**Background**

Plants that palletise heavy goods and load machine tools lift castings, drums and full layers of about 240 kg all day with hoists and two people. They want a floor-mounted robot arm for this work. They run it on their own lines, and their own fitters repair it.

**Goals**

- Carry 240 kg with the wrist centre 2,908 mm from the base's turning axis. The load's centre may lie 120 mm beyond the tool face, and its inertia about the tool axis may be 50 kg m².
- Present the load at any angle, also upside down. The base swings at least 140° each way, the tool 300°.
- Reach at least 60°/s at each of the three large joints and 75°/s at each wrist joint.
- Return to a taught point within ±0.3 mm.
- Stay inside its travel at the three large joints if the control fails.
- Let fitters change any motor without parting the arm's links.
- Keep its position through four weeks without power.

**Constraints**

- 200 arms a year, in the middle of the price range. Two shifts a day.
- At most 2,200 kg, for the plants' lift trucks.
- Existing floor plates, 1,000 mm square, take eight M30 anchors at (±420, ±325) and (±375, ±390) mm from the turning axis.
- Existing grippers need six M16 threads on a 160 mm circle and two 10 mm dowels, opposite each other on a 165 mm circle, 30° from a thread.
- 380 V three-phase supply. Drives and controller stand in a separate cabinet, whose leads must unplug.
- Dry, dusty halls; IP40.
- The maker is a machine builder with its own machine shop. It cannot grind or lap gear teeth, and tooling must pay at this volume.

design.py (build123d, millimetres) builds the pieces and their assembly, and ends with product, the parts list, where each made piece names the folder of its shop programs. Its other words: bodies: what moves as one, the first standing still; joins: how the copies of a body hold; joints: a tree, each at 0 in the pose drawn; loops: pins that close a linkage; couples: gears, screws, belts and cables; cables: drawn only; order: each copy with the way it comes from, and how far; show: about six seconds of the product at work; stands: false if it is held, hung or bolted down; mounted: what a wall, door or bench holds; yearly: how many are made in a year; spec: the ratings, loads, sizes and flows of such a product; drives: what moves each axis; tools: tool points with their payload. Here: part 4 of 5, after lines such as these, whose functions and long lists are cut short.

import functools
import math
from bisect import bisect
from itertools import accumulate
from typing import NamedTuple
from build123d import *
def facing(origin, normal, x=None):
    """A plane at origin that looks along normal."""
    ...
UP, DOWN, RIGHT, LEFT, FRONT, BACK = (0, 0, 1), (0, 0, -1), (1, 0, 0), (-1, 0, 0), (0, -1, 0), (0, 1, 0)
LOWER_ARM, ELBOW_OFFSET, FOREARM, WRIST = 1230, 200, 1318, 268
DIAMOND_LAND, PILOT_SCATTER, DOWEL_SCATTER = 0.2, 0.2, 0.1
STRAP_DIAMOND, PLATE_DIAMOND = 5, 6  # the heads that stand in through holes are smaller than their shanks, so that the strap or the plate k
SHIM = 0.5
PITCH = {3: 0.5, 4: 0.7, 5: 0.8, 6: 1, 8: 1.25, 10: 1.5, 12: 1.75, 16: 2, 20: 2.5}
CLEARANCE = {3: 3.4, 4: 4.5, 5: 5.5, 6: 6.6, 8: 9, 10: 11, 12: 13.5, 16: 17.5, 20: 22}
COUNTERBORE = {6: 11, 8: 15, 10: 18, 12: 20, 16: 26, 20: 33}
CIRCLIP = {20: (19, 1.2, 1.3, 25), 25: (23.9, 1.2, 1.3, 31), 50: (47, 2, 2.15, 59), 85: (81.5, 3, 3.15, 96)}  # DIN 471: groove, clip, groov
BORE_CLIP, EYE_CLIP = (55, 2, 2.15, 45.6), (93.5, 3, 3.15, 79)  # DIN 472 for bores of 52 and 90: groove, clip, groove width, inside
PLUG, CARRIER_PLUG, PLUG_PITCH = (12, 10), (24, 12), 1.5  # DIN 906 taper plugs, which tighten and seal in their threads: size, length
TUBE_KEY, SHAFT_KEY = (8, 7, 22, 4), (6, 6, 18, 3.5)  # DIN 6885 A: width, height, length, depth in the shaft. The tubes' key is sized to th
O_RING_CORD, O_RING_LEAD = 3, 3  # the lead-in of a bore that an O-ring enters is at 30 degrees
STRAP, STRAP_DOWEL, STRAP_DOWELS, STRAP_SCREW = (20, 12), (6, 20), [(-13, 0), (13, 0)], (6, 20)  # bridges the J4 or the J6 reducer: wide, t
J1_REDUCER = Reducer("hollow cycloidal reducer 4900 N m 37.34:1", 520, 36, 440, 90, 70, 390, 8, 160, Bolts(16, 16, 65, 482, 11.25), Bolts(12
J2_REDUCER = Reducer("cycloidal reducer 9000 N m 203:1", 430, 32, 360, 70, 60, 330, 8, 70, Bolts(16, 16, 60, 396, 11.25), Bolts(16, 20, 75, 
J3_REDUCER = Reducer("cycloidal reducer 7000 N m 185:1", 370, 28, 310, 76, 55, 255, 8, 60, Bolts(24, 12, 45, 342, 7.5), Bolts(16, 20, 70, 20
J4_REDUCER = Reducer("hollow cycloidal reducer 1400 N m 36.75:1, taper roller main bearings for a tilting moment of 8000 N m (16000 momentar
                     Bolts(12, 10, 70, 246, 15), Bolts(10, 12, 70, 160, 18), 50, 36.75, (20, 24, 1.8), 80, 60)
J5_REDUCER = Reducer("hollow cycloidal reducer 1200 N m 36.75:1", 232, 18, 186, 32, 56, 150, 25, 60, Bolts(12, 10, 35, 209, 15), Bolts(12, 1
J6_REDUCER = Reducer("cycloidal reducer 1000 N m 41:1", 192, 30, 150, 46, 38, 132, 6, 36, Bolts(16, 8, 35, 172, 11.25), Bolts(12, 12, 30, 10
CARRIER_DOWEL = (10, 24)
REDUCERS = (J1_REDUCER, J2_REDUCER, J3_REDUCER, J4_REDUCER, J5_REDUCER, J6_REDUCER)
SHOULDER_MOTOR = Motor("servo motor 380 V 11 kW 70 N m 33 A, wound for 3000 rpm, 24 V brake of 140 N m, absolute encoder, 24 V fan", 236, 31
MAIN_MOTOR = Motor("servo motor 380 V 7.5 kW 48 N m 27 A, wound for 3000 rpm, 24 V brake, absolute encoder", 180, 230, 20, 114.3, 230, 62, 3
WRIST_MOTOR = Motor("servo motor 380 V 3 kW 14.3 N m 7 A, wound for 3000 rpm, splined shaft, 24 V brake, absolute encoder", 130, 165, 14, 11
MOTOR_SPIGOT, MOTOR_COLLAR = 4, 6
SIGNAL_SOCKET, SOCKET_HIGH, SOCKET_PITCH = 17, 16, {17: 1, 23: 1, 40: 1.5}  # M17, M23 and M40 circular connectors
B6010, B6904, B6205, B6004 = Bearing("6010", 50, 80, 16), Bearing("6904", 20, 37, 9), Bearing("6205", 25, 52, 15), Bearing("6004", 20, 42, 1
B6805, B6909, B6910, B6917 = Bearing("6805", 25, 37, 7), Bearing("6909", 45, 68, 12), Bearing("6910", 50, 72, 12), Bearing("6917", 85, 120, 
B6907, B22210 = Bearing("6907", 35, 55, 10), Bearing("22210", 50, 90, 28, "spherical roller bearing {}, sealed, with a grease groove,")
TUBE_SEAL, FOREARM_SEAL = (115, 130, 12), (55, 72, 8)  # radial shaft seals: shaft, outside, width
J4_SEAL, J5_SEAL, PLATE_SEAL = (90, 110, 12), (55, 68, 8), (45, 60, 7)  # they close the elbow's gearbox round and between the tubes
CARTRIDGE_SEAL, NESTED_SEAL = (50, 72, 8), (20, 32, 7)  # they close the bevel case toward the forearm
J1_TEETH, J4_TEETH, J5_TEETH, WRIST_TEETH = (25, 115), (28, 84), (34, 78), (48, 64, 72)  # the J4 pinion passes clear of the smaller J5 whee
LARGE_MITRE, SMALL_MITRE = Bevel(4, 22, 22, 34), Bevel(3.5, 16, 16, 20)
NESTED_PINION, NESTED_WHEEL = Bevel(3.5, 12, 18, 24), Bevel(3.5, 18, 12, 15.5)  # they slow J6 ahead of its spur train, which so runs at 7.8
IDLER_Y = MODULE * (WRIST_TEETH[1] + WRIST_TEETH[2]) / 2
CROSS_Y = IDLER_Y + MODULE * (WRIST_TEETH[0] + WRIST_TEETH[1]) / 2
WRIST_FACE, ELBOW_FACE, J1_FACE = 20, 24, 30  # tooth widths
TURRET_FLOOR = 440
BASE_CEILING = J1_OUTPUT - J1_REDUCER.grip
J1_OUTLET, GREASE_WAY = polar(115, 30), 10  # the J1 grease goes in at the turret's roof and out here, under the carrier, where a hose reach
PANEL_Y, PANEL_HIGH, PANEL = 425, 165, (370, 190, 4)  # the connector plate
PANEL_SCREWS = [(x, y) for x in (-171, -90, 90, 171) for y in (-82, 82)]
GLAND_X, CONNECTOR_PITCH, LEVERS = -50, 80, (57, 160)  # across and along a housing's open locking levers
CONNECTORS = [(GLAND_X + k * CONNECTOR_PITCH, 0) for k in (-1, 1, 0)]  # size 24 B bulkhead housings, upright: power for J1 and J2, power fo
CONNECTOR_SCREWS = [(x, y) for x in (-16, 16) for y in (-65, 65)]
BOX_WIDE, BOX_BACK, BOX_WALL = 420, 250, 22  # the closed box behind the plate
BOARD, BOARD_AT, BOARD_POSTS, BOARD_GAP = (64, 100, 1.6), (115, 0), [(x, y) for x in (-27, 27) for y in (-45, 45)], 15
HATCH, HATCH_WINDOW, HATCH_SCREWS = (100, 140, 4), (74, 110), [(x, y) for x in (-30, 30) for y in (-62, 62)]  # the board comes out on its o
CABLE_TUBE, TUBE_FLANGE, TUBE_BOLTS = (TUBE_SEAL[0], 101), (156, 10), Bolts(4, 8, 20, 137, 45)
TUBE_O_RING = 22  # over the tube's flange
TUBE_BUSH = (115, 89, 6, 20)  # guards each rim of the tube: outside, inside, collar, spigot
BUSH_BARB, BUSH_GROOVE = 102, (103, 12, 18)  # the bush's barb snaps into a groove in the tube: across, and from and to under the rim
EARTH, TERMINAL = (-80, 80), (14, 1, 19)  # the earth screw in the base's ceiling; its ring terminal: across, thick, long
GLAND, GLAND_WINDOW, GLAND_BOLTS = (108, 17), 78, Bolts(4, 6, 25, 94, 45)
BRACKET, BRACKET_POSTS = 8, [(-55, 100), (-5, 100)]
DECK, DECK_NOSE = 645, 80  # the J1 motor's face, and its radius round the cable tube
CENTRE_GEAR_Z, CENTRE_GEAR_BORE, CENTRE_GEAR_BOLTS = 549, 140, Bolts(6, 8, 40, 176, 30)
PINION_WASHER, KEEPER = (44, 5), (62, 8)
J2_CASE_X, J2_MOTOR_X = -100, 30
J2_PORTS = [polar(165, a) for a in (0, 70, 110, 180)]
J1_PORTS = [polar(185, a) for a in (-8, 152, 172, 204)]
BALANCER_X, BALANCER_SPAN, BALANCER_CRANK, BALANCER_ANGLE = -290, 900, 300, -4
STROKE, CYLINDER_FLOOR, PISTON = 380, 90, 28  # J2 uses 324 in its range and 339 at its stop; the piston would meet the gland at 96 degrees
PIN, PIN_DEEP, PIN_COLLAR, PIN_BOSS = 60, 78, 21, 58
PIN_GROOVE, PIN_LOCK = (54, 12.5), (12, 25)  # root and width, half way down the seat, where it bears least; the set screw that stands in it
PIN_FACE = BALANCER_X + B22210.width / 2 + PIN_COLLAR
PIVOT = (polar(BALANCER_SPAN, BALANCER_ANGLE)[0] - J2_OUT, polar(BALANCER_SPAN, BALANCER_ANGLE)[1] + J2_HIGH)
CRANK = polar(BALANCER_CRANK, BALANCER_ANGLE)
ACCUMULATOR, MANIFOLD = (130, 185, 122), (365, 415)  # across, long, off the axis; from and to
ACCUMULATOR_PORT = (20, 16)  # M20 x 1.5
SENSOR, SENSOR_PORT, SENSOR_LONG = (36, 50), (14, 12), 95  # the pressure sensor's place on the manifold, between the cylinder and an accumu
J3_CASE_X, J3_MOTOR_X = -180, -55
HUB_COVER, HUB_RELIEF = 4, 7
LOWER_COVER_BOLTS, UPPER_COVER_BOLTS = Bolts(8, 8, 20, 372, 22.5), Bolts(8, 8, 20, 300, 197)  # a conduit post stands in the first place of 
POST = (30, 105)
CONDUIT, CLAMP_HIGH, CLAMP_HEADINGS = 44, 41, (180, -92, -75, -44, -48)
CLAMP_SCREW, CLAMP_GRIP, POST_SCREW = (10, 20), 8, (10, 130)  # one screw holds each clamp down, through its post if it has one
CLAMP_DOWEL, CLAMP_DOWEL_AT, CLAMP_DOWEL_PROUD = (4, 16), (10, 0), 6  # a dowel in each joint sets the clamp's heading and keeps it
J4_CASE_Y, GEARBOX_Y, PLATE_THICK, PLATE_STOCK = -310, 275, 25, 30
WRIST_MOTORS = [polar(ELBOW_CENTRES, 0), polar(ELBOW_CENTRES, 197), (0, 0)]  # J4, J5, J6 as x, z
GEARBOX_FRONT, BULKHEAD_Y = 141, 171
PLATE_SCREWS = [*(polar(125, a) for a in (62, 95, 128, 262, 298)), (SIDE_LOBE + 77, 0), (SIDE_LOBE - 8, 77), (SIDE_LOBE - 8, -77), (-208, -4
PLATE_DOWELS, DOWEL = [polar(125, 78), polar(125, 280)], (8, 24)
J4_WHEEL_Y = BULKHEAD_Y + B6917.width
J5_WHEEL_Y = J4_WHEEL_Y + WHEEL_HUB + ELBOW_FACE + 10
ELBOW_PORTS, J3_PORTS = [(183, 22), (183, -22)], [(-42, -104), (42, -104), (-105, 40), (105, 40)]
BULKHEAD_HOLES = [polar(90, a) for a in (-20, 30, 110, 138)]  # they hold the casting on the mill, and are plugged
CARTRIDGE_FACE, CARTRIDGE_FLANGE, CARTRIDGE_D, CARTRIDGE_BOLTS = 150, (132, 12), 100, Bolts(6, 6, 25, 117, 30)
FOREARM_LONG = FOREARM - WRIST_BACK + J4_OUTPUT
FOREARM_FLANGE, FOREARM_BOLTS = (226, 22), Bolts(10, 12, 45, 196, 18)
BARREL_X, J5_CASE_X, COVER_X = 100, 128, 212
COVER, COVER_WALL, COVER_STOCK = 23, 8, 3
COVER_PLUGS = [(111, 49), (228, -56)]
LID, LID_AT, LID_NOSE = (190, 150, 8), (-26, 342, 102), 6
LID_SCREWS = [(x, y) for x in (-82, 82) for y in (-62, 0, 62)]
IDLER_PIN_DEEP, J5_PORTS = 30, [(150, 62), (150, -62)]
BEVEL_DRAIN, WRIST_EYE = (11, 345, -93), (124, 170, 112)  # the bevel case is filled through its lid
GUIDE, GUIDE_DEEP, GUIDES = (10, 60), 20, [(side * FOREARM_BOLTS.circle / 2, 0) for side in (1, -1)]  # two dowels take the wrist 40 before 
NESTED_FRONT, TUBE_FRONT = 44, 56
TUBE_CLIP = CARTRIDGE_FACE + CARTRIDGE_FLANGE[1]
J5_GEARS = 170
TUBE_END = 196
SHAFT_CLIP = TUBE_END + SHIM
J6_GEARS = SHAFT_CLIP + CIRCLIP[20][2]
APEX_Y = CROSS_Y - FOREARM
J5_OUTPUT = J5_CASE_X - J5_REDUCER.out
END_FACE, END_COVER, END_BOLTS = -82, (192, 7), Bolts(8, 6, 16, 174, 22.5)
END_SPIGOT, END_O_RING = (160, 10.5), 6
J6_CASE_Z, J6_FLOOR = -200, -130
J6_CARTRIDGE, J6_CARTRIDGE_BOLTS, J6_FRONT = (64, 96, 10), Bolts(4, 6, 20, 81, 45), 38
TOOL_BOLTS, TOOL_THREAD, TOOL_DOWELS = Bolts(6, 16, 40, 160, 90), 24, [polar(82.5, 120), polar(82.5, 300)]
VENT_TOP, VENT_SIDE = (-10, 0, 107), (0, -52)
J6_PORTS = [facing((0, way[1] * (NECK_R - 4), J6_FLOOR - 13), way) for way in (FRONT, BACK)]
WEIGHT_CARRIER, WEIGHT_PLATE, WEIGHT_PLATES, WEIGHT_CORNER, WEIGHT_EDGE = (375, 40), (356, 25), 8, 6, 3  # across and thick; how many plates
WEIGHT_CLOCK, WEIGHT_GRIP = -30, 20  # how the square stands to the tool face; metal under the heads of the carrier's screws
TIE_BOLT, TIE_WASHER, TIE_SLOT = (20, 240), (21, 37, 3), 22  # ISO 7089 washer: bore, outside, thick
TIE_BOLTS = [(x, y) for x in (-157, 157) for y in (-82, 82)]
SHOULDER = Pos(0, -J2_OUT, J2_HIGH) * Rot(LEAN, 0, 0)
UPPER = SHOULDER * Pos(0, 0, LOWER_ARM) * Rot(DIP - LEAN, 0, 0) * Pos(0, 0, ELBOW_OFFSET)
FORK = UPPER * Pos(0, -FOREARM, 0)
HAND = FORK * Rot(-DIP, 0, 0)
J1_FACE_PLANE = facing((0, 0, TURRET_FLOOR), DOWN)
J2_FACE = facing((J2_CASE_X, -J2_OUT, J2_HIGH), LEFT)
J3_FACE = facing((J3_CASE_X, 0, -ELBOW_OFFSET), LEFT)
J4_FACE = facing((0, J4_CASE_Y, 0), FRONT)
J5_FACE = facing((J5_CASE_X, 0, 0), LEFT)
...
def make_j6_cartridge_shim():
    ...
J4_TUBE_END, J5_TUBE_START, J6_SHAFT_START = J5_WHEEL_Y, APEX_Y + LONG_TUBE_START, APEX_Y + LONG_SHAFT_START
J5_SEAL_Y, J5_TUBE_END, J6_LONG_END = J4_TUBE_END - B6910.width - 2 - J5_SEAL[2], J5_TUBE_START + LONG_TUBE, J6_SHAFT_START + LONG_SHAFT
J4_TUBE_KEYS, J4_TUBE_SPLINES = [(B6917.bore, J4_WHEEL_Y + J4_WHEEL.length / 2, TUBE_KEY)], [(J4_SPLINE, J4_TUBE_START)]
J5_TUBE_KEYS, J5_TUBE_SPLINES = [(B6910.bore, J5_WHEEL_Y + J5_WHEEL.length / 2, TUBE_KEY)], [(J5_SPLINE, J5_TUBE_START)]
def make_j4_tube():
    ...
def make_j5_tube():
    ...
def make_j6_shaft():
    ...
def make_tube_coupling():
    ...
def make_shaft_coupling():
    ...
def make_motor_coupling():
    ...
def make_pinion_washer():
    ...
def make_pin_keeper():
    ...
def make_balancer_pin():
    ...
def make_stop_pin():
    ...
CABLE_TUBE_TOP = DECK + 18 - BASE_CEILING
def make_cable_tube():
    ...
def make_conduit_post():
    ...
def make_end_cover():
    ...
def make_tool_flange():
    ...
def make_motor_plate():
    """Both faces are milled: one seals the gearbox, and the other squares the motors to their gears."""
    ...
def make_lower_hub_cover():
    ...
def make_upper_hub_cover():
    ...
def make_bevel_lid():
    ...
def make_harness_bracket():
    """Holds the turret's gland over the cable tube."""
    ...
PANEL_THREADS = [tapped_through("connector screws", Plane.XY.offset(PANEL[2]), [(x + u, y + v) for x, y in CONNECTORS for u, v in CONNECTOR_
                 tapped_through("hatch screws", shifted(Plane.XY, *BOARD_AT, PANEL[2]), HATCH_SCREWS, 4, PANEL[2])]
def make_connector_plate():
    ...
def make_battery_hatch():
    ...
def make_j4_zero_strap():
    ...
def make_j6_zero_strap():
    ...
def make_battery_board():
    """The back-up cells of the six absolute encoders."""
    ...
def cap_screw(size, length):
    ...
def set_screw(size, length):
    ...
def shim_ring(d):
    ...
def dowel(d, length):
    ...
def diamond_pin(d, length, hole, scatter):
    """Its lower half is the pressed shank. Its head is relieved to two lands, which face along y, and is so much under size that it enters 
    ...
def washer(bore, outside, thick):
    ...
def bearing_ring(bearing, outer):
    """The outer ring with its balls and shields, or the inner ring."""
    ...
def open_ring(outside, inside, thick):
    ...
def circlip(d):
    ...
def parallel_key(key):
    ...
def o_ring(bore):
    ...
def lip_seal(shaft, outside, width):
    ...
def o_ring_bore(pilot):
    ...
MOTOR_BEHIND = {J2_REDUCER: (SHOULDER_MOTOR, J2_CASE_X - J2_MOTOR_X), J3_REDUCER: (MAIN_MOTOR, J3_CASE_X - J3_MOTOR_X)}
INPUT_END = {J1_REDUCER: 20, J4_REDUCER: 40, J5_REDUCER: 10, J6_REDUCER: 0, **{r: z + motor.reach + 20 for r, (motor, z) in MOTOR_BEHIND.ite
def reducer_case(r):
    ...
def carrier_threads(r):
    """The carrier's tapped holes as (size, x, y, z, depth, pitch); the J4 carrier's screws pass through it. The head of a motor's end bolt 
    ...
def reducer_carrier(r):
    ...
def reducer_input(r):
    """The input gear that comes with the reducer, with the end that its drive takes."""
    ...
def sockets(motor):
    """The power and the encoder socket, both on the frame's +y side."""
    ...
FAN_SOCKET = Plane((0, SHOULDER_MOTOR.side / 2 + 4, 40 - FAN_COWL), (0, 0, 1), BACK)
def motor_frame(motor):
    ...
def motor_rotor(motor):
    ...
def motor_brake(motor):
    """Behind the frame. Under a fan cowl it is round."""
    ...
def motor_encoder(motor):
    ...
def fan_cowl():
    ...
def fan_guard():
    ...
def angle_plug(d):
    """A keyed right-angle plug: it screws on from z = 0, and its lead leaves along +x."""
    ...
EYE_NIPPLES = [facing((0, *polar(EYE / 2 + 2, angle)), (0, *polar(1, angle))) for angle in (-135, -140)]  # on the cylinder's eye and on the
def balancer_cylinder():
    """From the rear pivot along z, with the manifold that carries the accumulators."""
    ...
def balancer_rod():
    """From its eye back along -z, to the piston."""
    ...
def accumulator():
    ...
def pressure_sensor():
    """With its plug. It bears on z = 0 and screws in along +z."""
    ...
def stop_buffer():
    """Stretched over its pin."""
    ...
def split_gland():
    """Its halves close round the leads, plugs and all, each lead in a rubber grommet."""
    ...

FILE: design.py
def tube_bush():
    """Its collar stands on z = 0."""
    outside, inside, collar, spigot = TUBE_BUSH
    fit, catch = CABLE_TUBE[1] / 2, BUSH_GROOVE[1] + 0.2
    return spun([(inside / 2, -spigot, 2), (fit - 1, -spigot), (BUSH_BARB / 2, -catch - 2), (BUSH_BARB / 2, -catch), (fit, -catch), (fit, 0), (outside / 2, 0), (outside / 2, collar, 2), (inside / 2, collar, 8)])


def conduit_clamp():
    """The conduit runs along x, over the sunk screw."""
    with BuildPart() as part:
        turn([(0, 0), (POST[0], 0), (POST[0], 15), (0, 15)])
        add(spun(section_of([(c[0], c[1] - 18, 2) for c in ring_section(CONDUIT + 20, CONDUIT + 0.5, 36)]), facing((0, 0, CLAMP_HIGH), RIGHT)))
        add([rod(CLEARANCE[CLAMP_SCREW[0]], 0, CLAMP_GRIP), rod(COUNTERBORE[CLAMP_SCREW[0]], CLAMP_GRIP, 2 * CLAMP_HIGH), rod(CLAMP_DOWEL[0], 0, CLAMP_DOWEL_PROUD + 0.5, shifted(Plane.XY, *CLAMP_DOWEL_AT))], mode=Mode.SUBTRACT)
    return part.part


def bulkhead_connector():
    """Upright."""
    (wide, long), sideways = LEVERS, facing((0, 0, 0), RIGHT)
    with BuildPart() as part:
        for side in (1, -1):
            add([prism(hull([(side * 38, 16, 8), (side * (long / 2 - 5), 26, 5)]), -wide / 2, wide / 2, sideways).cut(prism(oblong(wide - 6, long - 20, 2), 0, 40)), rod(8, -wide / 2, wide / 2, shifted(sideways, side * 38, 16))])
        add([prism(oblong(43, 140, 4), 0, 5), prism(oblong(43, 120, 6), 5, 28), prism(oblong(32, 104, 2), -14, 0)])
        add(prism(oblong(35, 112, 3), 10, 29), mode=Mode.SUBTRACT)
        machine([Holes("screws", Plane.XY.offset(5), CONNECTOR_SCREWS, CLEARANCE[4], 6)])
    return part.part


def stud_fitting(high):
    """An M10 fitting with a hexagon: the grease nipple, or a push-in union."""
    with BuildPart() as part:
        turn([(4, -8), (10, -8, 0.6), (10, high, 1), (4, high)])
        with BuildSketch():
            RegularPolygon(7, 6, major_radius=False)
            Circle(2, mode=Mode.SUBTRACT)
        extrude(amount=6)
    return part.part


def ring_terminal():
    """DIN 46234, 8-6; its barrel lies along y."""
    across, thick, long = TERMINAL
    with BuildPart() as part:
        add([prism(hull([(0, 0, across / 2), (0, long - 6, 2.8)]), 0, thick), rod(5.6, long - 7, long, facing((0, 0, 2.85), BACK))])
        add(rod(8.4, -1, thick + 1), mode=Mode.SUBTRACT)
    return part.part


def board_spacer():
    with BuildPart() as part:
        with BuildSketch():
            RegularPolygon(2.75, 6, major_radius=False)
            Circle(1.5, mode=Mode.SUBTRACT)
        extrude(amount=BOARD_GAP)
    return part.part


def weight_slab(side, thick):
    with BuildPart() as part:
        with BuildSketch():
            RectangleRounded(side, side, WEIGHT_CORNER)
        extrude(amount=thick)
        chamfer(part.edges().filter_by(Plane.XY), WEIGHT_EDGE)
    return part.part


def weight_carrier():
    under, thick, bolts = facing((0, 0, 0), DOWN), WEIGHT_CARRIER[1], TOOL_BOLTS._replace(start=TOOL_BOLTS.start - WEIGHT_CLOCK)
    with BuildPart() as part:
        add(weight_slab(*WEIGHT_CARRIER))
        machine([clear_for("screws", under, bolts, thick), tapped_through("tie bolts", under, TIE_BOLTS, TIE_BOLT[0], thick),
                 *(Seat("counterbore", shifted(under, x, y, WEIGHT_GRIP - thick), COUNTERBORE[bolts.size], thick) for x, y in bolts.points)])
    return part.part


def weight_plate():
    with BuildPart() as part:
        add(weight_slab(*WEIGHT_PLATE))
        with BuildSketch():
            with Locations(*((x + math.copysign(TIE_SLOT, x), y) for x, y in TIE_BOLTS)):
                SlotCenterToCenter(2 * TIE_SLOT, TIE_SLOT)
        extrude(amount=WEIGHT_PLATE[1], mode=Mode.SUBTRACT)
    return part.part



def meshed(driver, driver_teeth, follower, teeth):
    """The follower's place, turned about its z until a gap takes the driver's tooth."""
    def toward(a, b):
        p = (a.inverse() * b * Pos(0, 0, 1)).position
        return math.degrees(math.atan2(p.Y, p.X))
    sense = -1 if driver.z_axis.direction.dot(follower.z_axis.direction) < -0.5 else 1
    return follower * Rot(0, 0, toward(follower, driver) + (180 + sense * toward(driver, follower) * driver_teeth) / teeth)


def up(z):
    return Pos(0, 0, z)


def spots(place, points, z=0):
    return [place * Pos(x, y, z) for x, y in points]


def keyed(place, keyseats):
    return [place * Pos(d / 2 - key[3], 0, z) for d, z, key in keyseats]


FLIP = Rot(180, 0, 0)
J1, J2, J3, J4, J5, J6 = AXES = (J1_FACE_PLANE.location, J2_FACE.location, UPPER * J3_FACE.location, UPPER * J4_FACE.location, FORK * J5_FACE.location, HAND * J6_FACE.location)
J2_CARRIER, J3_CARRIER, J5_CARRIER = SHOULDER * facing((J2_CASE_X, 0, 0), LEFT).location, SHOULDER * facing((J3_CASE_X, 0, LOWER_ARM), LEFT).location, HAND * J5_FACE.location
CARRIERS = (J1, J2_CARRIER, J3_CARRIER, J4, J5_CARRIER, J6)
PLATE = UPPER * GEARBOX_FACE.location
J1_MOTOR, J2_MOTOR, J3_MOTOR = J1_MOTOR_FACE.location * FLIP * Rot(0, 0, 180), J2_MOTOR_FACE.location * FLIP * Rot(0, 0, -90), UPPER * J3_MOTOR_FACE.location * FLIP
J4_MOTOR, J5_MOTOR, J6_MOTOR = (at * FLIP * Rot(0, 0, clock) for at, clock in zip(spots(PLATE, from_behind(WRIST_MOTORS), PLATE_THICK), (-90, 180, 180)))
MOTORS = [(J1_MOTOR, MAIN_MOTOR), (J2_MOTOR, SHOULDER_MOTOR), (J3_MOTOR, MAIN_MOTOR), (J4_MOTOR, WRIST_MOTOR), (J5_MOTOR, WRIST_MOTOR), (J6_MOTOR, WRIST_MOTOR)]
POWER_PLUGS, SIGNAL_PLUGS = ([at * sockets(motor)[k].location * Rot(0, 0, way) for (at, motor), way in zip(MOTORS, ways)] for k, ways in enumerate(((90, 0, 90, 90, 0, 0), (90, -90, 90, 90, -90, -90))))
FAN_PLUG = J2_MOTOR * FAN_SOCKET.location * Rot(0, 0, -90)
CENTRE_GEAR = up(CENTRE_GEAR_Z)
CROSS, IDLER, APEX = (FORK * Pos(0, CROSS_Y, 0) * ACROSS.location, FORK * Pos(0, IDLER_Y, 0) * ACROSS.location, FORK * facing((0, CROSS_Y, 0), BACK).location)
J5_INPUT, J6_INPUT = FORK * ACROSS.location, HAND * facing((0, 0, 0), DOWN).location
J6_THROUGH = meshed(J6_INPUT, SMALL_MITRE.teeth, J5_INPUT, SMALL_MITRE.teeth)
J5_IDLER, J6_IDLER = (meshed(at, WRIST_TEETH[2], IDLER, WRIST_TEETH[1]) for at in (J5_INPUT, J6_THROUGH))
J5_CROSS, J6_CROSS = (meshed(at, WRIST_TEETH[1], CROSS, WRIST_TEETH[0]) for at in (J5_IDLER, J6_IDLER))
J5_BEVEL, J6_BEVEL = meshed(J5_CROSS, LARGE_MITRE.teeth, APEX, LARGE_MITRE.teeth), meshed(J6_CROSS, NESTED_WHEEL.teeth, APEX, NESTED_PINION.teeth)
J5_DRIVE, J6_DRIVE = J5_BEVEL * up(-APEX_Y), J6_BEVEL * up(-APEX_Y)
J4_DRIVE = UPPER * facing((0, 0, 0), BACK).location
J4_INPUT = J4_DRIVE * up(J4_CASE_Y) * FLIP
J1_ROTOR, J2_ROTOR, J3_ROTOR = meshed(CENTRE_GEAR, J1_TEETH[1], J1_MOTOR, J1_TEETH[0]), J2 * up(MOTOR_BEHIND[J2_REDUCER][1]), J3 * up(MOTOR_BEHIND[J3_REDUCER][1])
J4_ROTOR, J5_ROTOR = (meshed(drive, teeth[1], motor, teeth[0]) for drive, motor, teeth in ((J4_DRIVE, J4_MOTOR, J4_TEETH), (J5_DRIVE, J5_MOTOR, J5_TEETH)))
J6_ROTOR = J6_DRIVE * up(MOTORS_Y) * FLIP
PINION_ENDS = [rotor * up(MOTOR_COLLAR + pinion.length) for rotor, pinion in ((J1_ROTOR, J1_PINION), (J5_ROTOR, J5_PINION))]
FOREARM_AT, FLANGE_AT, OVAL_AT, END_AT = J4 * up(J4_REDUCER.out), HAND * up(-WRIST), FORK * COVER_FACE.location, HAND * facing((END_FACE, 0, 0), LEFT).location
HUB_COVERS = [SHOULDER * hub_planes(upper)[1].location for upper in (False, True)]
POSTS = [SHOULDER * CLAMP_FACES[1].location, SHOULDER * CLAMP_FACES[2].location * up(HUB_COVER), *spots(up(DECK), BRACKET_POSTS)]
BRACKET_AT = up(DECK + POST[1])
GLANDS = [GLAND_FACE.location * up(-BOX_WALL) * Rot(0, 180, 0), BRACKET_AT * up(BRACKET)]
TUBE_BUSHES = [up(BASE_CEILING - TUBE_FLANGE[1]) * FLIP, up(BASE_CEILING + CABLE_TUBE_TOP)]
CLAMPS = [CLAMP_FACES[0].location, *(post * up(POST[1]) for post in POSTS[:2]), *(UPPER * face.location for face in CLAMP_FACES[3:])]
CLAMP_DOWELS = [at * Pos(*CLAMP_DOWEL_AT, CLAMP_DOWEL_PROUD - CLAMP_DOWEL[1]) for at in (*CLAMPS, *POSTS[:2])]
STRAPS = [UPPER * J4_STRAP_FACE.location, HAND * J6_STRAP_FACE.location]
BUFFERS = [J1_STOP_FACE.location, J2_STOP_FACE.location, *(UPPER * face.location for face in J3_STOP_FACES)]
PINS = [facing((PIN_FACE, *PIVOT), LEFT).location, SHOULDER * facing((PIN_FACE, *CRANK), LEFT).location]
REAR_EYE, ROD_EYE = ((pin * up(PIN_FACE - BALANCER_X)).position for pin in PINS)
BALANCER, BALANCER_ROD = (Plane(at, RIGHT, ROD_EYE - REAR_EYE).location for at in (REAR_EYE, ROD_EYE))
NIPPLES = [END_AT * up(END_COVER[1]), BALANCER * EYE_NIPPLES[0].location, BALANCER_ROD * EYE_NIPPLES[1].location]
PANEL_AT = PANEL_FACE.location
HATCH_AT = PANEL_AT * Pos(*BOARD_AT, PANEL[2])
BOARD_SPOT = HATCH_AT * up(-BOARD_GAP) * FLIP
PORTS = [*spots(up(DECK - 37), J1_PORTS), *spots(J2_MOTOR_FACE.location, J2_PORTS, -6), *spots(UPPER * facing((0, GEARBOX_FRONT + 2, 0), FRONT).location, ELBOW_PORTS),
         *spots(UPPER * J3_MOTOR_FACE.location, J3_PORTS, -7), *spots(PLATE, from_behind(BULKHEAD_HOLES), BULKHEAD_Y - GEARBOX_Y), *spots(FORK * facing((BARREL_X + 8, 0, 0), LEFT).location, J5_PORTS), *(HAND * port.location for port in J6_PORTS),
         FORK * facing(BEVEL_DRAIN, DOWN).location, FORK * Pos(*LID_AT) * up(PLUG[1]), facing((*J1_OUTLET, BASE_CEILING), DOWN).location]
PIN_LOCKS = [pin_lock(PIVOT, UP).location, SHOULDER * pin_lock(CRANK, BACK).location]
EARTH_AT = facing((*EARTH, BASE_CEILING), DOWN, LEFT).location
VENTS = [HAND * Pos(*VENT_TOP), END_AT * Pos(*VENT_SIDE, END_COVER[1])]

# Each bearing: its place, and the bodies of its inner and its outer ring
BEARINGS = {
    B6010: [(at * up(z), body, "forearm") for at, body in ((J5_BEVEL, "J5 bevel"), (J5_CROSS, "J5 cross")) for z in (TUBE_FRONT, TUBE_CLIP - B6010.width)],
    B6904: [*((at * up(z), *owners) for at, *owners in ((J6_BEVEL, "J6 shaft", "J5 bevel"), (J6_CROSS, "J6 cross", "J5 cross")) for z in (NESTED_FRONT, TUBE_END - B6904.width)), (J6_THROUGH * up(SHAFT_CLIP - B6904.width), "J6 through", "J5 input")],
    B6205: [(J6_THROUGH * up(J5_OUTPUT - B6205.width), "J6 through", "hand"), (IDLER * up(J5_GEARS + IDLER_LIP), "forearm", "J5 idler"), (IDLER * up(J6_GEARS + IDLER_LIP), "forearm", "J6 idler")],
    B6004: [(J6_INPUT * up(z), "J6 bevel", "hand") for z in (J6_FRONT, J6_CLIP - B6004.width)],
    B6805: [(J6_DRIVE * up(J5_TUBE_START), "J6 shaft", "J5 tube")],
    B6909: [(J5_DRIVE * up(GEARBOX_Y), "J5 tube", "elbow")],
    B6910: [(J5_DRIVE * up(J5_WHEEL_Y - B6910.width), "J5 tube", "J4 tube")],
    B6917: [(J4_DRIVE * up(BULKHEAD_Y), "J4 tube", "elbow")],
    B6907: [(J4_ROTOR * up(MOTOR_COLLAR + J4_JOURNAL), "J4 rotor", "elbow")],
    B22210: [(PINS[0] * up(PIN_COLLAR), "turret", "balancer"), (PINS[1] * up(PIN_COLLAR), "lower arm", "balancer rod")],
}
SHIMS = {20: [(at * up(z), body) for at, body in ((J6_BEVEL, "J6 shaft"), (J6_CROSS, "J6 cross")) for z in (NESTED_FRONT - SHIM, TUBE_END)], 25: [(J6_THROUGH * up(J5_OUTPUT - B6205.width - SHIM), "J6 through")]}
# Each shaft seal: its sizes, its place (on its back, with the lip along z), its body and what it is pressed into
SEALS = {
    "Cable tube seal": (TUBE_SEAL, up(DECK) * FLIP, "turret", "Turret-1"), "Forearm seal": (FOREARM_SEAL, FOREARM_AT * up(FOREARM_SEAL[2]) * FLIP, "forearm", "Forearm-1"),
    "J4 tube seal": (J4_SEAL, J4_DRIVE * up(BULKHEAD_Y - J4_SEAL[2]), "elbow", "Elbow housing-1"), "J5 tube seal": (J5_SEAL, J4_DRIVE * up(J5_SEAL_Y), "J4 tube", "J4 tube-1"),
    "Motor plate seal": (PLATE_SEAL, J4_DRIVE * up(J5_TUBE_END) * FLIP, "elbow", "Motor plate-1"),
    "Cartridge seal": (CARTRIDGE_SEAL, APEX * up(CARTRIDGE_SEAL_Z) * FLIP, "forearm", "Cartridge-1"), "Bevel shaft seal": (NESTED_SEAL, J5_BEVEL * up(NESTED_SEAL_Z) * FLIP, "J5 bevel", "Bevel tube-1"),
}

CIRCLIPS = {
    20: [(J6_BEVEL * up(SHAFT_CLIP), "J6 shaft"), (J6_CROSS * up(SHAFT_CLIP), "J6 cross"), (J6_CROSS * up(J6_GEARS + WRIST_FACE), "J6 cross"), (J6_THROUGH * up(SHAFT_CLIP), "J6 through"),
         (J6_THROUGH * up(J6_GEARS + WRIST_FACE), "J6 through"), (J6_INPUT * up(J6_CLIP), "J6 bevel")],
    25: [(IDLER * up(IDLER_CLIP), "forearm")],
    50: [(J5_BEVEL * up(TUBE_CLIP), "J5 bevel"), (J5_CROSS * up(TUBE_CLIP), "J5 cross"), (J5_CROSS * up(J5_GEARS + WRIST_FACE), "J5 cross"), (J5_INPUT * up(J5_GEARS + WRIST_FACE), "J5 input"), (J5_DRIVE * up(J5_WHEEL_Y + J5_WHEEL.length), "J5 tube")],
    85: [(J4_DRIVE * up(J4_WHEEL_Y + J4_WHEEL.length), "J4 tube")],
}
IDLERS = [J5_IDLER * up(J5_GEARS), J6_IDLER * up(J6_GEARS)]
TUBE_KEYS = [*keyed(J4_DRIVE, J4_TUBE_KEYS), *keyed(J5_DRIVE, J5_TUBE_KEYS), *keyed(J5_BEVEL, BEVEL_TUBE_KEYS), *keyed(J5_CROSS, BEVEL_TUBE_KEYS)]
SHAFT_KEYS = [key for at in (J6_BEVEL, J6_CROSS, J6_THROUGH) for key in keyed(at, BEVEL_SHAFT_KEYS)]
PLATE_PINS = spots(PLATE, from_behind(PLATE_DOWELS), -DOWEL[1] / 2)
STRAP_PINS = [spots(at, STRAP_DOWELS, -STRAP_DOWEL[1] / 2) for at in STRAPS]
WEIGHT_STACK = [FLANGE_AT * Rot(0, 0, WEIGHT_CLOCK) * up(-WEIGHT_CARRIER[1] - k * WEIGHT_PLATE[1]) for k in range(WEIGHT_PLATES + 1)]  # the carrier, then the plates
CARRIER_DOWELS = [at * Pos(r.dowel, 0, r.out - CARRIER_DOWEL[1] / 2) for at, r in zip(CARRIERS, REDUCERS)]


def ring_of(place, bolts, z, flip=False):
    return bolts.size, bolts.length, [at * FLIP if flip else at for at in spots(place, bolts.points, z)]


# Each set of socket cap screws (ISO 4762, 12.9): size, length, places. Those that turn, carry a link or hold a clamp go in with thread locker, and those that end in grease with thread sealant
SCREWS = {
    **{f"J{k} case screw": ring_of(at, r.case_bolts, r.flange - r.sunk) for k, (at, r) in enumerate(zip(AXES, REDUCERS), 1)},
    **{f"J{k} carrier screw": ring_of(at, r.out_bolts, r.out + r.grip * (-1 if r is J4_REDUCER else 1), r is J4_REDUCER) for k, (at, r) in enumerate(zip(CARRIERS, REDUCERS), 1)},
    **{f"J{k} motor screw": ring_of(at, motor.bolts, -motor.flange, True) for k, (at, motor) in enumerate(MOTORS, 1)},
    "J1 end bolt": (8, 50, [PINION_ENDS[0] * up(PINION_WASHER[1])]), "J5 end bolt": (8, 40, [PINION_ENDS[1] * up(PINION_WASHER[1])]),
    "J2 end bolt": (12, 40, [J2 * up(INPUT_END[J2_REDUCER])]), "J3 end bolt": (8, 40, [J3 * up(INPUT_END[J3_REDUCER])]),
    "Centre gear screw": ring_of(CENTRE_GEAR, CENTRE_GEAR_BOLTS, J1_FACE),
    "Cable tube screw": ring_of(up(BASE_CEILING), TUBE_BOLTS, -TUBE_FLANGE[1], True),
    "Earth screw": (8, 12, [EARTH_AT * up(TERMINAL[1])]),
    "Connector plate screw": (6, 16, spots(PANEL_AT, PANEL_SCREWS, PANEL[2])),
    "Connector screw": (4, 10, spots(PANEL_AT, PANEL_THREADS[0].points, PANEL[2] + 5)),
    "Hatch screw": (4, 10, spots(HATCH_AT, HATCH_SCREWS, HATCH[2])),
    "Spacer screw": (3, 10, spots(HATCH_AT, BOARD_POSTS, HATCH[2])),
    "Board screw": (3, 8, spots(BOARD_SPOT, BOARD_POSTS, BOARD[2])),
    "Base gland screw": (6, 30, spots(GLANDS[0], GLAND_BOLTS.points, GLAND[1])), "Turret gland screw": ring_of(GLANDS[1], GLAND_BOLTS, GLAND[1]), "Bracket screw": (*POST_SCREW, spots(BRACKET_AT, BRACKET_POSTS, BRACKET)),
    "Clamp screw": (*CLAMP_SCREW, [at * up(CLAMP_GRIP) for at in (CLAMPS[0], *CLAMPS[3:])]), "Post screw": (*POST_SCREW, [at * up(CLAMP_GRIP) for at in CLAMPS[1:3]]),
    "Strap screw": (*STRAP_SCREW, [at * up(STRAP[1]) for at in STRAPS]),
    "Keeper screw": (16, 30, [at * up(PIN_COLLAR + B22210.width + KEEPER[1]) for at in PINS]),
    "Lower cover screw": ring_of(HUB_COVERS[0], LOWER_COVER_BOLTS, HUB_COVER),
    "Upper cover screw": (8, UPPER_COVER_BOLTS.length, spots(HUB_COVERS[1], UPPER_COVER_BOLTS.points[1:], HUB_COVER)),
    "Motor plate screw": (8, 30, spots(PLATE, from_behind(PLATE_SCREWS), PLATE_THICK - 9)),
    "Forearm screw": ring_of(FOREARM_AT, FOREARM_BOLTS, FOREARM_LONG - FOREARM_FLANGE[1], True),
    "Rear cartridge screw": ring_of(APEX, CARTRIDGE_BOLTS, TUBE_CLIP), "Cross cartridge screw": ring_of(CROSS, CARTRIDGE_BOLTS, TUBE_CLIP), "J6 cartridge screw": ring_of(J6_INPUT, J6_CARTRIDGE_BOLTS, J6_CLIP),
    "Oval cover screw": (6, 25, spots(OVAL_AT, cover_screws(), COVER - 7)),
    "Lid screw": (6, 20, spots(FORK * Pos(*LID_AT), LID_SCREWS, LID[2])),
    "End cover screw": ring_of(END_AT, END_BOLTS, END_COVER[1]),
    "Weight screw": ring_of(FLANGE_AT, TOOL_BOLTS, -WEIGHT_GRIP, True), "Tie bolt": (*TIE_BOLT, [at * FLIP for at in spots(WEIGHT_STACK[-1], TIE_BOLTS, -TIE_WASHER[2])]),
}


def screws(name):
    size, length, places = SCREWS[name]
    return [at * cap_screw(size, length) for at in places]


def rings(bearing, outer):
    return [at * bearing_ring(bearing, outer) for at, *_ in BEARINGS[bearing]]


def seal(name):
    sizes, place, *_ = SEALS[name]
    return place * lip_seal(*sizes)


def copies(piece, places):
    return [at * piece for at in places]


if __name__ == "__main__":
    assembly = Compound(children=[
        Pos() * make_base(),  # Base-1
        Pos() * make_turret(),  # Turret-1
        SHOULDER * make_lower_arm(),  # Lower arm-1
        UPPER * make_elbow_housing(),  # Elbow housing-1
        FOREARM_AT * make_forearm(),  # Forearm-1
        FORK * make_wrist_body(),  # Wrist body-1
        HAND * make_tilting_housing(),  # Tilting housing-1
        FLANGE_AT * make_tool_flange(),  # Tool flange-1
        OVAL_AT * make_oval_cover(),  # Oval cover-1
        END_AT * make_end_cover(),  # End cover-1
        FORK * Pos(*LID_AT) * make_bevel_lid(),  # Bevel lid-1
        HUB_COVERS[0] * make_lower_hub_cover(),  # Lower hub cover-1
        HUB_COVERS[1] * make_upper_hub_cover(),  # Upper hub cover-1
        PLATE * make_motor_plate(),  # Motor plate-1
        PANEL_AT * make_connector_plate(),  # Connector plate-1
        BRACKET_AT * make_harness_bracket(),  # Harness bracket-1
        BOARD_SPOT * make_battery_board(),  # Battery board-1
        HATCH_AT * make_battery_hatch(),  # Battery hatch-1
        STRAPS[0] * make_j4_zero_strap(),  # J4 zero strap-1
        STRAPS[1] * make_j6_zero_strap(),  # J6 zero strap-1
        up(BASE_CEILING) * make_cable_tube(),  # Cable tube-1
        CENTRE_GEAR * make_centre_gear(),  # Centre gear-1
        J1_ROTOR * up(MOTOR_COLLAR) * make_j1_pinion(),  # J1 pinion-1
        J4_ROTOR * up(MOTOR_COLLAR) * make_j4_pinion(),  # J4 pinion-1
        J5_ROTOR * up(MOTOR_COLLAR) * make_j5_pinion(),  # J5 pinion-1
        J4_DRIVE * up(J4_WHEEL_Y) * make_j4_wheel(),  # J4 wheel-1
        J5_DRIVE * up(J5_WHEEL_Y) * make_j5_wheel(),  # J5 wheel-1
        J4_DRIVE * make_j4_tube(),  # J4 tube-1
        J5_DRIVE * make_j5_tube(),  # J5 tube-1
        J6_DRIVE * make_j6_shaft(),  # J6 shaft-1
        J6_ROTOR * up(MOTOR_COLLAR) * make_motor_coupling(),  # Motor coupling-1
        J6_BEVEL * up(J6_GEARS) * make_shaft_coupling(),  # Shaft coupling-1
        J5_BEVEL * up(J5_GEARS - TAIL_HUB) * make_tube_coupling(),  # Tube coupling-1
        J5_CROSS * up(J5_GEARS - TAIL_HUB) * make_j5_cross_gear(),  # J5 cross gear-1
        J5_INPUT * up(J5_GEARS - TAIL_HUB) * make_j5_wrist_gear(),  # J5 wrist gear-1
        J6_CROSS * up(J6_GEARS) * make_j6_cross_gear(),  # J6 cross gear-1
        J6_THROUGH * up(J6_GEARS) * make_j6_wrist_gear(),  # J6 wrist gear-1
        IDLER * make_idler_pin(),  # Idler pin-1
        IDLER * up(J5_GEARS + IDLER_LIP + B6205.width) * make_idler_spacer(),  # Idler spacer-1
        J6_THROUGH * make_through_shaft(),  # Through shaft-1
        J6_INPUT * make_j6_bevel_shaft(),  # J6 bevel shaft-1
        J6_INPUT * make_j6_cartridge(),  # J6 cartridge-1
        J6_INPUT * up(-J6_FLOOR) * make_j6_cartridge_shim(),  # J6 cartridge shim-1
        *copies(make_cartridge(), [APEX, CROSS]),  # Cartridge
        *copies(make_cartridge_shim(), [at * up(CARTRIDGE_FACE) for at in (APEX, CROSS)]),  # Cartridge shim
        *copies(make_bevel_tube(), [J5_BEVEL, J5_CROSS]),  # Bevel tube
        J6_BEVEL * make_bevel_shaft(),  # Bevel shaft-1
        J6_CROSS * make_cross_shaft(),  # Cross shaft-1
        *copies(make_idler_gear(), IDLERS),  # Idler gear
        *copies(make_pinion_washer(), PINION_ENDS),  # Pinion washer
        *copies(make_balancer_pin(), PINS),  # Balancer pin
        *copies(make_pin_keeper(), [at * up(PIN_COLLAR + B22210.width) for at in PINS]),  # Pin keeper
        *copies(make_stop_pin(), BUFFERS),  # Stop pin
        *copies(make_conduit_post(), POSTS),  # Conduit post
        J1 * reducer_case(J1_REDUCER),  # J1 reducer case-1
        J1 * reducer_carrier(J1_REDUCER),  # J1 reducer carrier-1
        J1 * reducer_input(J1_REDUCER),  # J1 reducer input-1
        J1 * up(1.15) * o_ring(o_ring_bore(J1_REDUCER.pilot)),  # J1 O-ring-1
        J2 * reducer_case(J2_REDUCER),  # J2 reducer case-1
        J2_CARRIER * reducer_carrier(J2_REDUCER),  # J2 reducer carrier-1
        J2 * reducer_input(J2_REDUCER),  # J2 reducer input-1
        J2 * up(1.15) * o_ring(o_ring_bore(J2_REDUCER.pilot)),  # J2 O-ring-1
        J3 * reducer_case(J3_REDUCER),  # J3 reducer case-1
        J3_CARRIER * reducer_carrier(J3_REDUCER),  # J3 reducer carrier-1
        J3 * reducer_input(J3_REDUCER),  # J3 reducer input-1
        J3 * up(1.15) * o_ring(o_ring_bore(J3_REDUCER.pilot)),  # J3 O-ring-1
        J4 * reducer_case(J4_REDUCER),  # J4 reducer case-1
        J4 * reducer_carrier(J4_REDUCER),  # J4 reducer carrier-1
        J4_INPUT * reducer_input(J4_REDUCER),  # J4 reducer input-1
        J4 * up(1.15) * o_ring(o_ring_bore(J4_REDUCER.pilot)),  # J4 O-ring-1
        J5 * reducer_case(J5_REDUCER),  # J5 reducer case-1
        J5_CARRIER * reducer_carrier(J5_REDUCER),  # J5 reducer carrier-1
        J5 * reducer_input(J5_REDUCER),  # J5 reducer input-1
        J5 * up(1.15) * o_ring(o_ring_bore(J5_REDUCER.pilot)),  # J5 O-ring-1
        J6 * reducer_case(J6_REDUCER),  # J6 reducer case-1
        J6 * reducer_carrier(J6_REDUCER),  # J6 reducer carrier-1
        J6 * reducer_input(J6_REDUCER),  # J6 reducer input-1
        J6 * up(1.15) * o_ring(o_ring_bore(J6_REDUCER.pilot)),  # J6 O-ring-1
        *copies(motor_frame(SHOULDER_MOTOR), [J2_MOTOR]),  # Shoulder motor frame
        *copies(motor_rotor(SHOULDER_MOTOR), [J2_ROTOR]),  # Shoulder motor rotor
        *copies(motor_brake(SHOULDER_MOTOR), [J2_MOTOR]),  # Shoulder motor brake
        *copies(motor_encoder(SHOULDER_MOTOR), [J2_MOTOR]),  # Shoulder motor encoder
        *copies(o_ring(o_ring_bore(SHOULDER_MOTOR.pilot)), [at * up(-1.15) for at, motor in MOTORS if motor is SHOULDER_MOTOR]),  # Shoulder motor O-ring
        *copies(motor_frame(MAIN_MOTOR), [J1_MOTOR, J3_MOTOR]),  # Main motor frame
        *copies(motor_rotor(MAIN_MOTOR), [J1_ROTOR, J3_ROTOR]),  # Main motor rotor
        *copies(motor_brake(MAIN_MOTOR), [J1_MOTOR, J3_MOTOR]),  # Main motor brake
        *copies(motor_encoder(MAIN_MOTOR), [J1_MOTOR, J3_MOTOR]),  # Main motor encoder
        *copies(o_ring(o_ring_bore(MAIN_MOTOR.pilot)), [at * up(-1.15) for at, motor in MOTORS if motor is MAIN_MOTOR]),  # Main motor O-ring
        *copies(motor_frame(WRIST_MOTOR), [J4_MOTOR, J5_MOTOR, J6_MOTOR]),  # Wrist motor frame
        *copies(motor_rotor(WRIST_MOTOR), [J4_ROTOR, J5_ROTOR, J6_ROTOR]),  # Wrist motor rotor
        *copies(motor_brake(WRIST_MOTOR), [J4_MOTOR, J5_MOTOR, J6_MOTOR]),  # Wrist motor brake
        *copies(motor_encoder(WRIST_MOTOR), [J4_MOTOR, J5_MOTOR, J6_MOTOR]),  # Wrist motor encoder
        *copies(o_ring(o_ring_bore(WRIST_MOTOR.pilot)), [at * up(-1.15) for at, motor in MOTORS if motor is WRIST_MOTOR]),  # Wrist motor O-ring
        J2_MOTOR * fan_cowl(),  # Shoulder motor fan-1
        J2_MOTOR * fan_guard(),  # Shoulder motor guard-1
        *copies(angle_plug(MAIN_MOTOR.socket), POWER_PLUGS[:3]),  # Main power plug
        *copies(angle_plug(WRIST_MOTOR.socket), POWER_PLUGS[3:]),  # Power plug
        FAN_PLUG * angle_plug(SIGNAL_SOCKET),  # Fan plug-1
        *copies(angle_plug(SIGNAL_SOCKET), SIGNAL_PLUGS),  # Encoder plug
        BALANCER * balancer_cylinder(),  # Balancer cylinder-1
        BALANCER_ROD * balancer_rod(),  # Balancer rod-1
        *copies(accumulator(), spots(BALANCER, [(0, ACCUMULATOR[2]), (0, -ACCUMULATOR[2])], MANIFOLD[0])),  # Accumulator
        BALANCER * Pos(*SENSOR, MANIFOLD[0]) * pressure_sensor(),  # Pressure sensor-1
        *rings(B6010, False),  # Inner ring 6010
        *rings(B6010, True),  # Outer ring 6010
        *rings(B6904, False),  # Inner ring 6904
        *rings(B6904, True),  # Outer ring 6904
        *rings(B6205, False),  # Inner ring 6205
        *rings(B6205, True),  # Outer ring 6205
        *rings(B6004, False),  # Inner ring 6004
        *rings(B6004, True),  # Outer ring 6004
        *rings(B6805, False),  # Inner ring 6805
        *rings(B6805, True),  # Outer ring 6805
        *rings(B6909, False),  # Inner ring 6909
        *rings(B6909, True),  # Outer ring 6909
        *rings(B6910, False),  # Inner ring 6910
        *rings(B6910, True),  # Outer ring 6910
        *rings(B6917, False),  # Inner ring 6917
        *rings(B6917, True),  # Outer ring 6917
        *rings(B6907, False),  # Inner ring 6907
        *rings(B6907, True),  # Outer ring 6907
        *rings(B22210, False),  # Inner ring 22210
        *rings(B22210, True),  # Outer ring 22210
        *copies(shim_ring(20), [at for at, _ in SHIMS[20]]),  # Shim 20
        *copies(shim_ring(25), [at for at, _ in SHIMS[25]]),  # Shim 25
        *copies(open_ring(EYE_CLIP[0], EYE_CLIP[3], EYE_CLIP[1]), [at * up(PIN_COLLAR + B22210.width) for at in PINS]),  # Eye circlip
        *copies(circlip(20), [at for at, _ in CIRCLIPS[20]]),  # Circlip 20
        *copies(circlip(25), [at for at, _ in CIRCLIPS[25]]),  # Circlip 25
        *copies(circlip(50), [at for at, _ in CIRCLIPS[50]]),  # Circlip 50
        *copies(circlip(85), [at for at, _ in CIRCLIPS[85]]),  # Circlip 85
        *copies(open_ring(BORE_CLIP[0], BORE_CLIP[3], BORE_CLIP[1]), [at * up(IDLER_GROOVE) for at in IDLERS]),  # Idler circlip
        *copies(parallel_key(TUBE_KEY), TUBE_KEYS),  # Tube key
        *copies(parallel_key(SHAFT_KEY), SHAFT_KEYS),  # Shaft key
        seal("Cable tube seal"),  # Cable tube seal-1
        seal("Forearm seal"),  # Forearm seal-1
        seal("J4 tube seal"),  # J4 tube seal-1
        seal("J5 tube seal"),  # J5 tube seal-1
        seal("Motor plate seal"),  # Motor plate seal-1
        seal("Cartridge seal"),  # Cartridge seal-1
        seal("Bevel shaft seal"),  # Bevel shaft seal-1
        *copies(split_gland(), GLANDS),  # Harness gland
        *copies(tube_bush(), TUBE_BUSHES),  # Tube bush
        up(BASE_CEILING + TUBE_O_RING) * o_ring(CABLE_TUBE[0] - 5),  # Cable tube O-ring-1
        EARTH_AT * ring_terminal(),  # Earth terminal-1
        *copies(set_screw(*PIN_LOCK), PIN_LOCKS),  # Pin lock
        END_AT * up(-END_O_RING) * o_ring(END_SPIGOT[0] - 5),  # End cover O-ring-1
        *copies(stop_buffer(), BUFFERS),  # Stop buffer
        *copies(conduit_clamp(), CLAMPS),  # Conduit clamp
        *copies(dowel(*CLAMP_DOWEL), CLAMP_DOWELS),  # Clamp dowel
        *copies(dowel(*STRAP_DOWEL), [near for _, near in STRAP_PINS]),  # Strap dowel
        *copies(diamond_pin(*STRAP_DOWEL, STRAP_DIAMOND, DOWEL_SCATTER), [far for far, _ in STRAP_PINS]),  # Strap diamond pin
        PLATE_PINS[0] * dowel(*DOWEL),  # Dowel-1
        PLATE_PINS[1] * Rot(0, 0, 90) * diamond_pin(*DOWEL, PLATE_DIAMOND, DOWEL_SCATTER),  # Plate diamond pin-1
        *copies(diamond_pin(*CARRIER_DOWEL, CARRIER_DOWEL[0], PILOT_SCATTER), CARRIER_DOWELS),  # Carrier dowel
        *copies(dowel(*GUIDE), spots(APEX, GUIDES, CARTRIDGE_FACE - GUIDE_DEEP)),  # Guide dowel
        *copies(bulkhead_connector(), spots(PANEL_AT, CONNECTORS[:2], PANEL[2])),  # Base connector
        PANEL_AT * Pos(*CONNECTORS[2], PANEL[2]) * bulkhead_connector(),  # Signal connector-1
        *copies(board_spacer(), spots(BOARD_SPOT, BOARD_POSTS, -BOARD_GAP)),  # Board spacer
        *copies(set_screw(*PLUG), PORTS),  # Grease plug
        *copies(set_screw(*PLUG), spots(OVAL_AT, COVER_PLUGS, COVER - COVER_WALL + PLUG[1])),  # Cover plug
        *copies(set_screw(*CARRIER_PLUG), [J2 * up(J2_REDUCER.out), J3 * up(J3_REDUCER.out)]),  # Carrier plug
        *copies(stud_fitting(16), VENTS),  # Vent union
        *copies(stud_fitting(12), NIPPLES),  # Grease nipple
        WEIGHT_STACK[0] * weight_carrier(),  # Weight carrier-1
        *copies(weight_plate(), WEIGHT_STACK[1:]),  # Weight plate
        *copies(washer(*TIE_WASHER), spots(WEIGHT_STACK[-1], TIE_BOLTS, -TIE_WASHER[2])),  # Tie washer
        *screws("J1 case screw"),  # J1 case screw
        *screws("J1 carrier screw"),  # J1 carrier screw
        *screws("J1 motor screw"),  # J1 motor screw
        *screws("J2 case screw"),  # J2 case screw
        *screws("J2 carrier screw"),  # J2 carrier screw
        *screws("J2 motor screw"),  # J2 motor screw
        *screws("J3 case screw"),  # J3 case screw
        *screws("J3 carrier screw"),  # J3 carrier screw
        *screws("J3 motor screw"),  # J3 motor screw
        *screws("J4 case screw"),  # J4 case screw
        *screws("J4 carrier screw"),  # J4 carrier screw
        *screws("J4 motor screw"),  # J4 motor screw
        *screws("J5 case screw"),  # J5 case screw
        *screws("J5 carrier screw"),  # J5 carrier screw
        *screws("J5 motor screw"),  # J5 motor screw
        *screws("J6 case screw"),  # J6 case screw
        *screws("J6 carrier screw"),  # J6 carrier screw
        *screws("J6 motor screw"),  # J6 motor screw
        *screws("J1 end bolt"),  # J1 end bolt
        *screws("J2 end bolt"),  # J2 end bolt
        *screws("J3 end bolt"),  # J3 end bolt
        *screws("J5 end bolt"),  # J5 end bolt
        *screws("Centre gear screw"),  # Centre gear screw
        *screws("Cable tube screw"),  # Cable tube screw
        *screws("Earth screw"),  # Earth screw
        *screws("Connector plate screw"),  # Connector plate screw
        *screws("Connector screw"),  # Connector screw
        *screws("Hatch screw"),  # Hatch screw
        *screws("Spacer screw"),  # Spacer screw
        *screws("Board screw"),  # Board screw
        *screws("Base gland screw"),  # Base gland screw
        *screws("Turret gland screw"),  # Turret gland screw
        *screws("Bracket screw"),  # Bracket screw
        *screws("Clamp screw"),  # Clamp screw
        *screws("Post screw"),  # Post screw
        *screws("Strap screw"),  # Strap screw
        *screws("Keeper screw"),  # Keeper screw
        *screws("Lower cover screw"),  # Lower cover screw
        *screws("Upper cover screw"),  # Upper cover screw
        *screws("Motor plate screw"),  # Motor plate screw
        *screws("Forearm screw"),  # Forearm screw
        *screws("Rear cartridge screw"),  # Rear cartridge screw
        *screws("Cross cartridge screw"),  # Cross cartridge screw
        *screws("J6 cartridge screw"),  # J6 cartridge screw
        *screws("Oval cover screw"),  # Oval cover screw
        *screws("Lid screw"),  # Lid screw
        *screws("End cover screw"),  # End cover screw
        *screws("Weight screw"),  # Weight screw
        *screws("Tie bolt"),  # Tie bolt
    ])


# The product

def names(piece, *numbers):
    """Copies by number; without numbers, a whole set of screws."""
    return [f"{piece}-{k}" for k in numbers or range(1, len(SCREWS[piece][2]) + 1 if piece in SCREWS else 2)]


def all_of(*pieces):
    return [name for piece in pieces for name in names(piece)]


def point(place):
    return [round(v, 3) for v in place.position]


def way(place, sign=1):
    return [round(sign * v, 6) for v in place.z_axis.direction]


def sideways(place):
    return [round(v, 6) for v in place.x_axis.direction]


def thread(male, size, start, end, pitch=None):
    return {"male": male, "d": size, "pitch": pitch or PITCH[size], "from": list(start), "to": list(end)}


def made(name, material, finish):
    return {name: {"folder": name.lower().replace(" ", "_"), "material": material, "finish": finish}}


def unit(name, grams, finish="steel", material="steel C45", threads=()):
    return {"bought": name, "finish": finish, "material": material, "grams": round(grams), **({"threads": list(threads)} if threads else {})}

RED, DARK, GREY, BLACK = "#cc0f2d paint", "#2b2e32 paint", "#474d52 paint", "#17191c paint"
MOTOR_OF = {1: ("Main", 1), 2: ("Shoulder", 1), 3: ("Main", 2), 4: ("Wrist", 1), 5: ("Wrist", 2), 6: ("Wrist", 3)}


def motor_copies(k, *parts):
    kind, number = MOTOR_OF[k]
    return [f"{kind} motor {part}-{number}" for part in parts or ("frame", "brake", "encoder") + (("fan", "guard") if k == 2 else ())]


def power_plug(k):
    return f"Main power plug-{k}" if k < 4 else f"Power plug-{k - 3}"


def socket_thread(male, d, at=Plane.XY):
    return thread(male, d, at.offset(0 if male else 3).origin, at.offset(SOCKET_HIGH).origin, SOCKET_PITCH[d])


def taper_plug(size, length):
    return unit(f"DIN 906 taper plug M{size}x{PLUG_PITCH}", size * size * length / 200, "zinc steel", threads=[thread(True, size, (0, 0, 0), (0, 0, -length), PLUG_PITCH)])


def motor_set(k):
    """All that stands still with a motor."""
    return [*motor_copies(k), *motor_copies(k, "O-ring"), *names(f"J{k} motor screw"), power_plug(k), f"Encoder plug-{k}"]


def case_set(k):
    return all_of(f"J{k} reducer case", f"J{k} O-ring", f"J{k} case screw")


def carrier_set(k):
    return [*all_of(f"J{k} reducer carrier", f"J{k} carrier screw"), f"Carrier dowel-{k}"]


def strap_set(k):
    """The first or the second zero strap, with its dowel, its diamond pin and its screw."""
    return [f"J{2 + 2 * k} zero strap-1", f"Strap dowel-{k}", f"Strap diamond pin-{k}", f"Strap screw-{k}"]


pieces = {**made("Base", "ductile iron", DARK), **made("Oval cover", "aluminium A356", GREY), **made("End cover", "aluminium 6061-T6", GREY), **made("Tool flange", "alloy steel 42CrMo4", "blackened steel"),
          **made("Connector plate", "mild steel S235", DARK), **made("Battery board", "FR4", "green"), **made("Cable tube", "mild steel S235", "zinc steel")}
for name in ("Turret", "Lower arm", "Elbow housing", "Forearm", "Wrist body", "Tilting housing"):
    pieces |= made(name, "ductile iron", RED)
for name in ("Bevel lid", "Lower hub cover", "Upper hub cover", "Motor plate", "Conduit post", "Harness bracket"):
    pieces |= made(name, "mild steel S235", RED)
for name in ("Centre gear", "J1 pinion", "J4 pinion", "J5 pinion", "J4 wheel", "J5 wheel", "J5 cross gear", "J5 wrist gear", "J6 cross gear", "J6 wrist gear", "Idler gear", "Bevel tube", "Bevel shaft", "Through shaft", "J6 bevel shaft"):
    pieces |= made(name, "case-hardening steel 16MnCr5", "steel")
for name in ("J4 tube", "J5 tube", "J6 shaft", "Motor coupling", "Shaft coupling", "Tube coupling", "Idler pin", "Balancer pin", "Stop pin"):
    pieces |= made(name, "alloy steel 42CrMo4", "blackened steel")
for name in ("Cartridge", "J6 cartridge", "Idler spacer", "Pinion washer", "Pin keeper"):
    pieces |= made(name, "steel C45", "blackened steel")
pieces |= made("Cross shaft", "case-hardening steel 16MnCr5", "steel") | made("Battery hatch", "mild steel S235", DARK)
for name in ("Cartridge shim", "J6 cartridge shim"):
    pieces |= made(name, "stainless steel 304", "steel")
for name in ("J4 zero strap", "J6 zero strap"):
    pieces |= made(name, "mild steel S235", "blackened steel")
for k, r in enumerate(REDUCERS, 1):
    look = GREY if r in (J4_REDUCER, J6_REDUCER) else "steel"
    gear_threads = [thread(False, 8, (x, y, TURRET_FLOOR - CENTRE_GEAR_Z), (x, y, TURRET_FLOOR - CENTRE_GEAR_Z + 14)) for x, y in CENTRE_GEAR_BOLTS.points if r is J1_REDUCER]
    pieces |= {f"J{k} reducer case": unit(r.name, 1000 * r.kg[0], look), f"J{k} reducer input": unit(r.name, 1000 * r.kg[2], threads=gear_threads), f"J{k} O-ring": {"bought": f"ORING {o_ring_bore(r.pilot)}x{O_RING_CORD}", "material": "rubber NBR"},
               f"J{k} reducer carrier": unit(r.name, 1000 * r.kg[1], threads=[thread(False, size, (x, y, z), (x, y, z + depth), pitch) for size, x, y, z, depth, pitch in carrier_threads(r)])}
for kind, motor in (("Shoulder", SHOULDER_MOTOR), ("Main", MAIN_MOTOR), ("Wrist", WRIST_MOTOR)):
    look = GREY if motor is SHOULDER_MOTOR else BLACK
    socket_threads = [socket_thread(True, d, at) for at, d in zip(sockets(motor), (motor.socket, SIGNAL_SOCKET))]
    pieces |= {f"{kind} motor frame": unit(motor.name, 560 * motor.kg, look, threads=socket_threads), f"{kind} motor brake": unit(motor.name, 140 * motor.kg, look), f"{kind} motor encoder": unit(motor.name, 20 * motor.kg, look, "aluminium A380"),
               f"{kind} motor rotor": unit(motor.name, 280 * motor.kg, threads=[thread(False, motor.end_thread, (0, 0, motor.reach), (0, 0, motor.reach - 26))]),
               f"{kind} motor O-ring": {"bought": f"ORING {o_ring_bore(motor.pilot)}x{O_RING_CORD}", "material": "rubber NBR"}}
for b in BEARINGS:
    grams = (b.outside ** 2 - b.bore ** 2) * b.width * 0.004
    pieces |= {f"{ring} ring {b.name}": unit(f"{b.kind.format(b.name)} {b.bore}x{b.outside}x{b.width}", share * grams, material="bearing steel 100Cr6") for ring, share in (("Inner", 0.35), ("Outer", 0.65))}
BALANCER_NAME = f"hydropneumatic balancer cylinder 70/45, {STROKE} stroke, 200 bar"
NIPPLE_THREADS = [[thread(False, 10, at.origin, at.offset(-10).origin)] for at in EYE_NIPPLES]
pieces |= {
    **{name: {"bought": f"ISO4762 M{size}x{length}", "finish": "blackened steel"} for name, (size, length, _) in SCREWS.items()},
    **{f"Circlip {d}": unit(f"DIN 471 circlip {d}x{CIRCLIP[d][1]}", max(1, d * d / 220), "blackened steel", "spring steel") for d in CIRCLIPS},
    "Shoulder motor fan": unit(SHOULDER_MOTOR.name, 3200, GREY, "aluminium A380", [socket_thread(True, SIGNAL_SOCKET, FAN_SOCKET)]), "Shoulder motor guard": unit(SHOULDER_MOTOR.name, 700, "#dba548 plastic", "PA6-GF30"),
    "Main power plug": unit("M40 keyed power and brake plug 630 V 75 A, contacts to 16 mm2", 480, BLACK, "zinc", [socket_thread(False, MAIN_MOTOR.socket)]),
    "Power plug": unit("M23 keyed power and brake plug 630 V 30 A", 140, BLACK, "zinc", [socket_thread(False, WRIST_MOTOR.socket)]),
    **{name: unit("M17 keyed signal plug 60 V 3 A", 70, BLACK, "zinc", [socket_thread(False, SIGNAL_SOCKET)]) for name in ("Encoder plug", "Fan plug")},
    "Balancer cylinder": unit(BALANCER_NAME, 22000, BLACK, threads=NIPPLE_THREADS[0] + [thread(False, SENSOR_PORT[0], (*SENSOR, MANIFOLD[0]), (*SENSOR, MANIFOLD[0] + SENSOR_PORT[1] + 4), 1.5)] + [thread(False, ACCUMULATOR_PORT[0], (0, y, MANIFOLD[0]), (0, y, MANIFOLD[0] + ACCUMULATOR_PORT[1] + 4), 1.5) for y in (ACCUMULATOR[2], -ACCUMULATOR[2])]),
    "Balancer rod": unit(BALANCER_NAME, 8500, "chrome", threads=NIPPLE_THREADS[1]), "Accumulator": unit("diaphragm accumulator 1 litre, 330 bar, M20 x 1.5", 5500, BLACK, threads=[thread(True, ACCUMULATOR_PORT[0], (0, 0, 0), (0, 0, ACCUMULATOR_PORT[1]), 1.5)]),
    "Pressure sensor": unit("pressure transmitter 400 bar, 4-20 mA, M14 x 1.5, with M12 plug", 120, material="stainless steel 304", threads=[thread(True, SENSOR_PORT[0], (0, 0, 0), (0, 0, SENSOR_PORT[1]), 1.5)]),
    "Tube key": unit("DIN 6885 A parallel key 8x7x22", 9), "Shaft key": unit("DIN 6885 A parallel key 6x6x18", 5),
    **{name: unit(f"radial shaft seal {d}x{outside}x{width}", (outside ** 2 - d ** 2) * width / 1000, "black rubber", "rubber NBR") for name, ((d, outside, width), *_) in SEALS.items()},
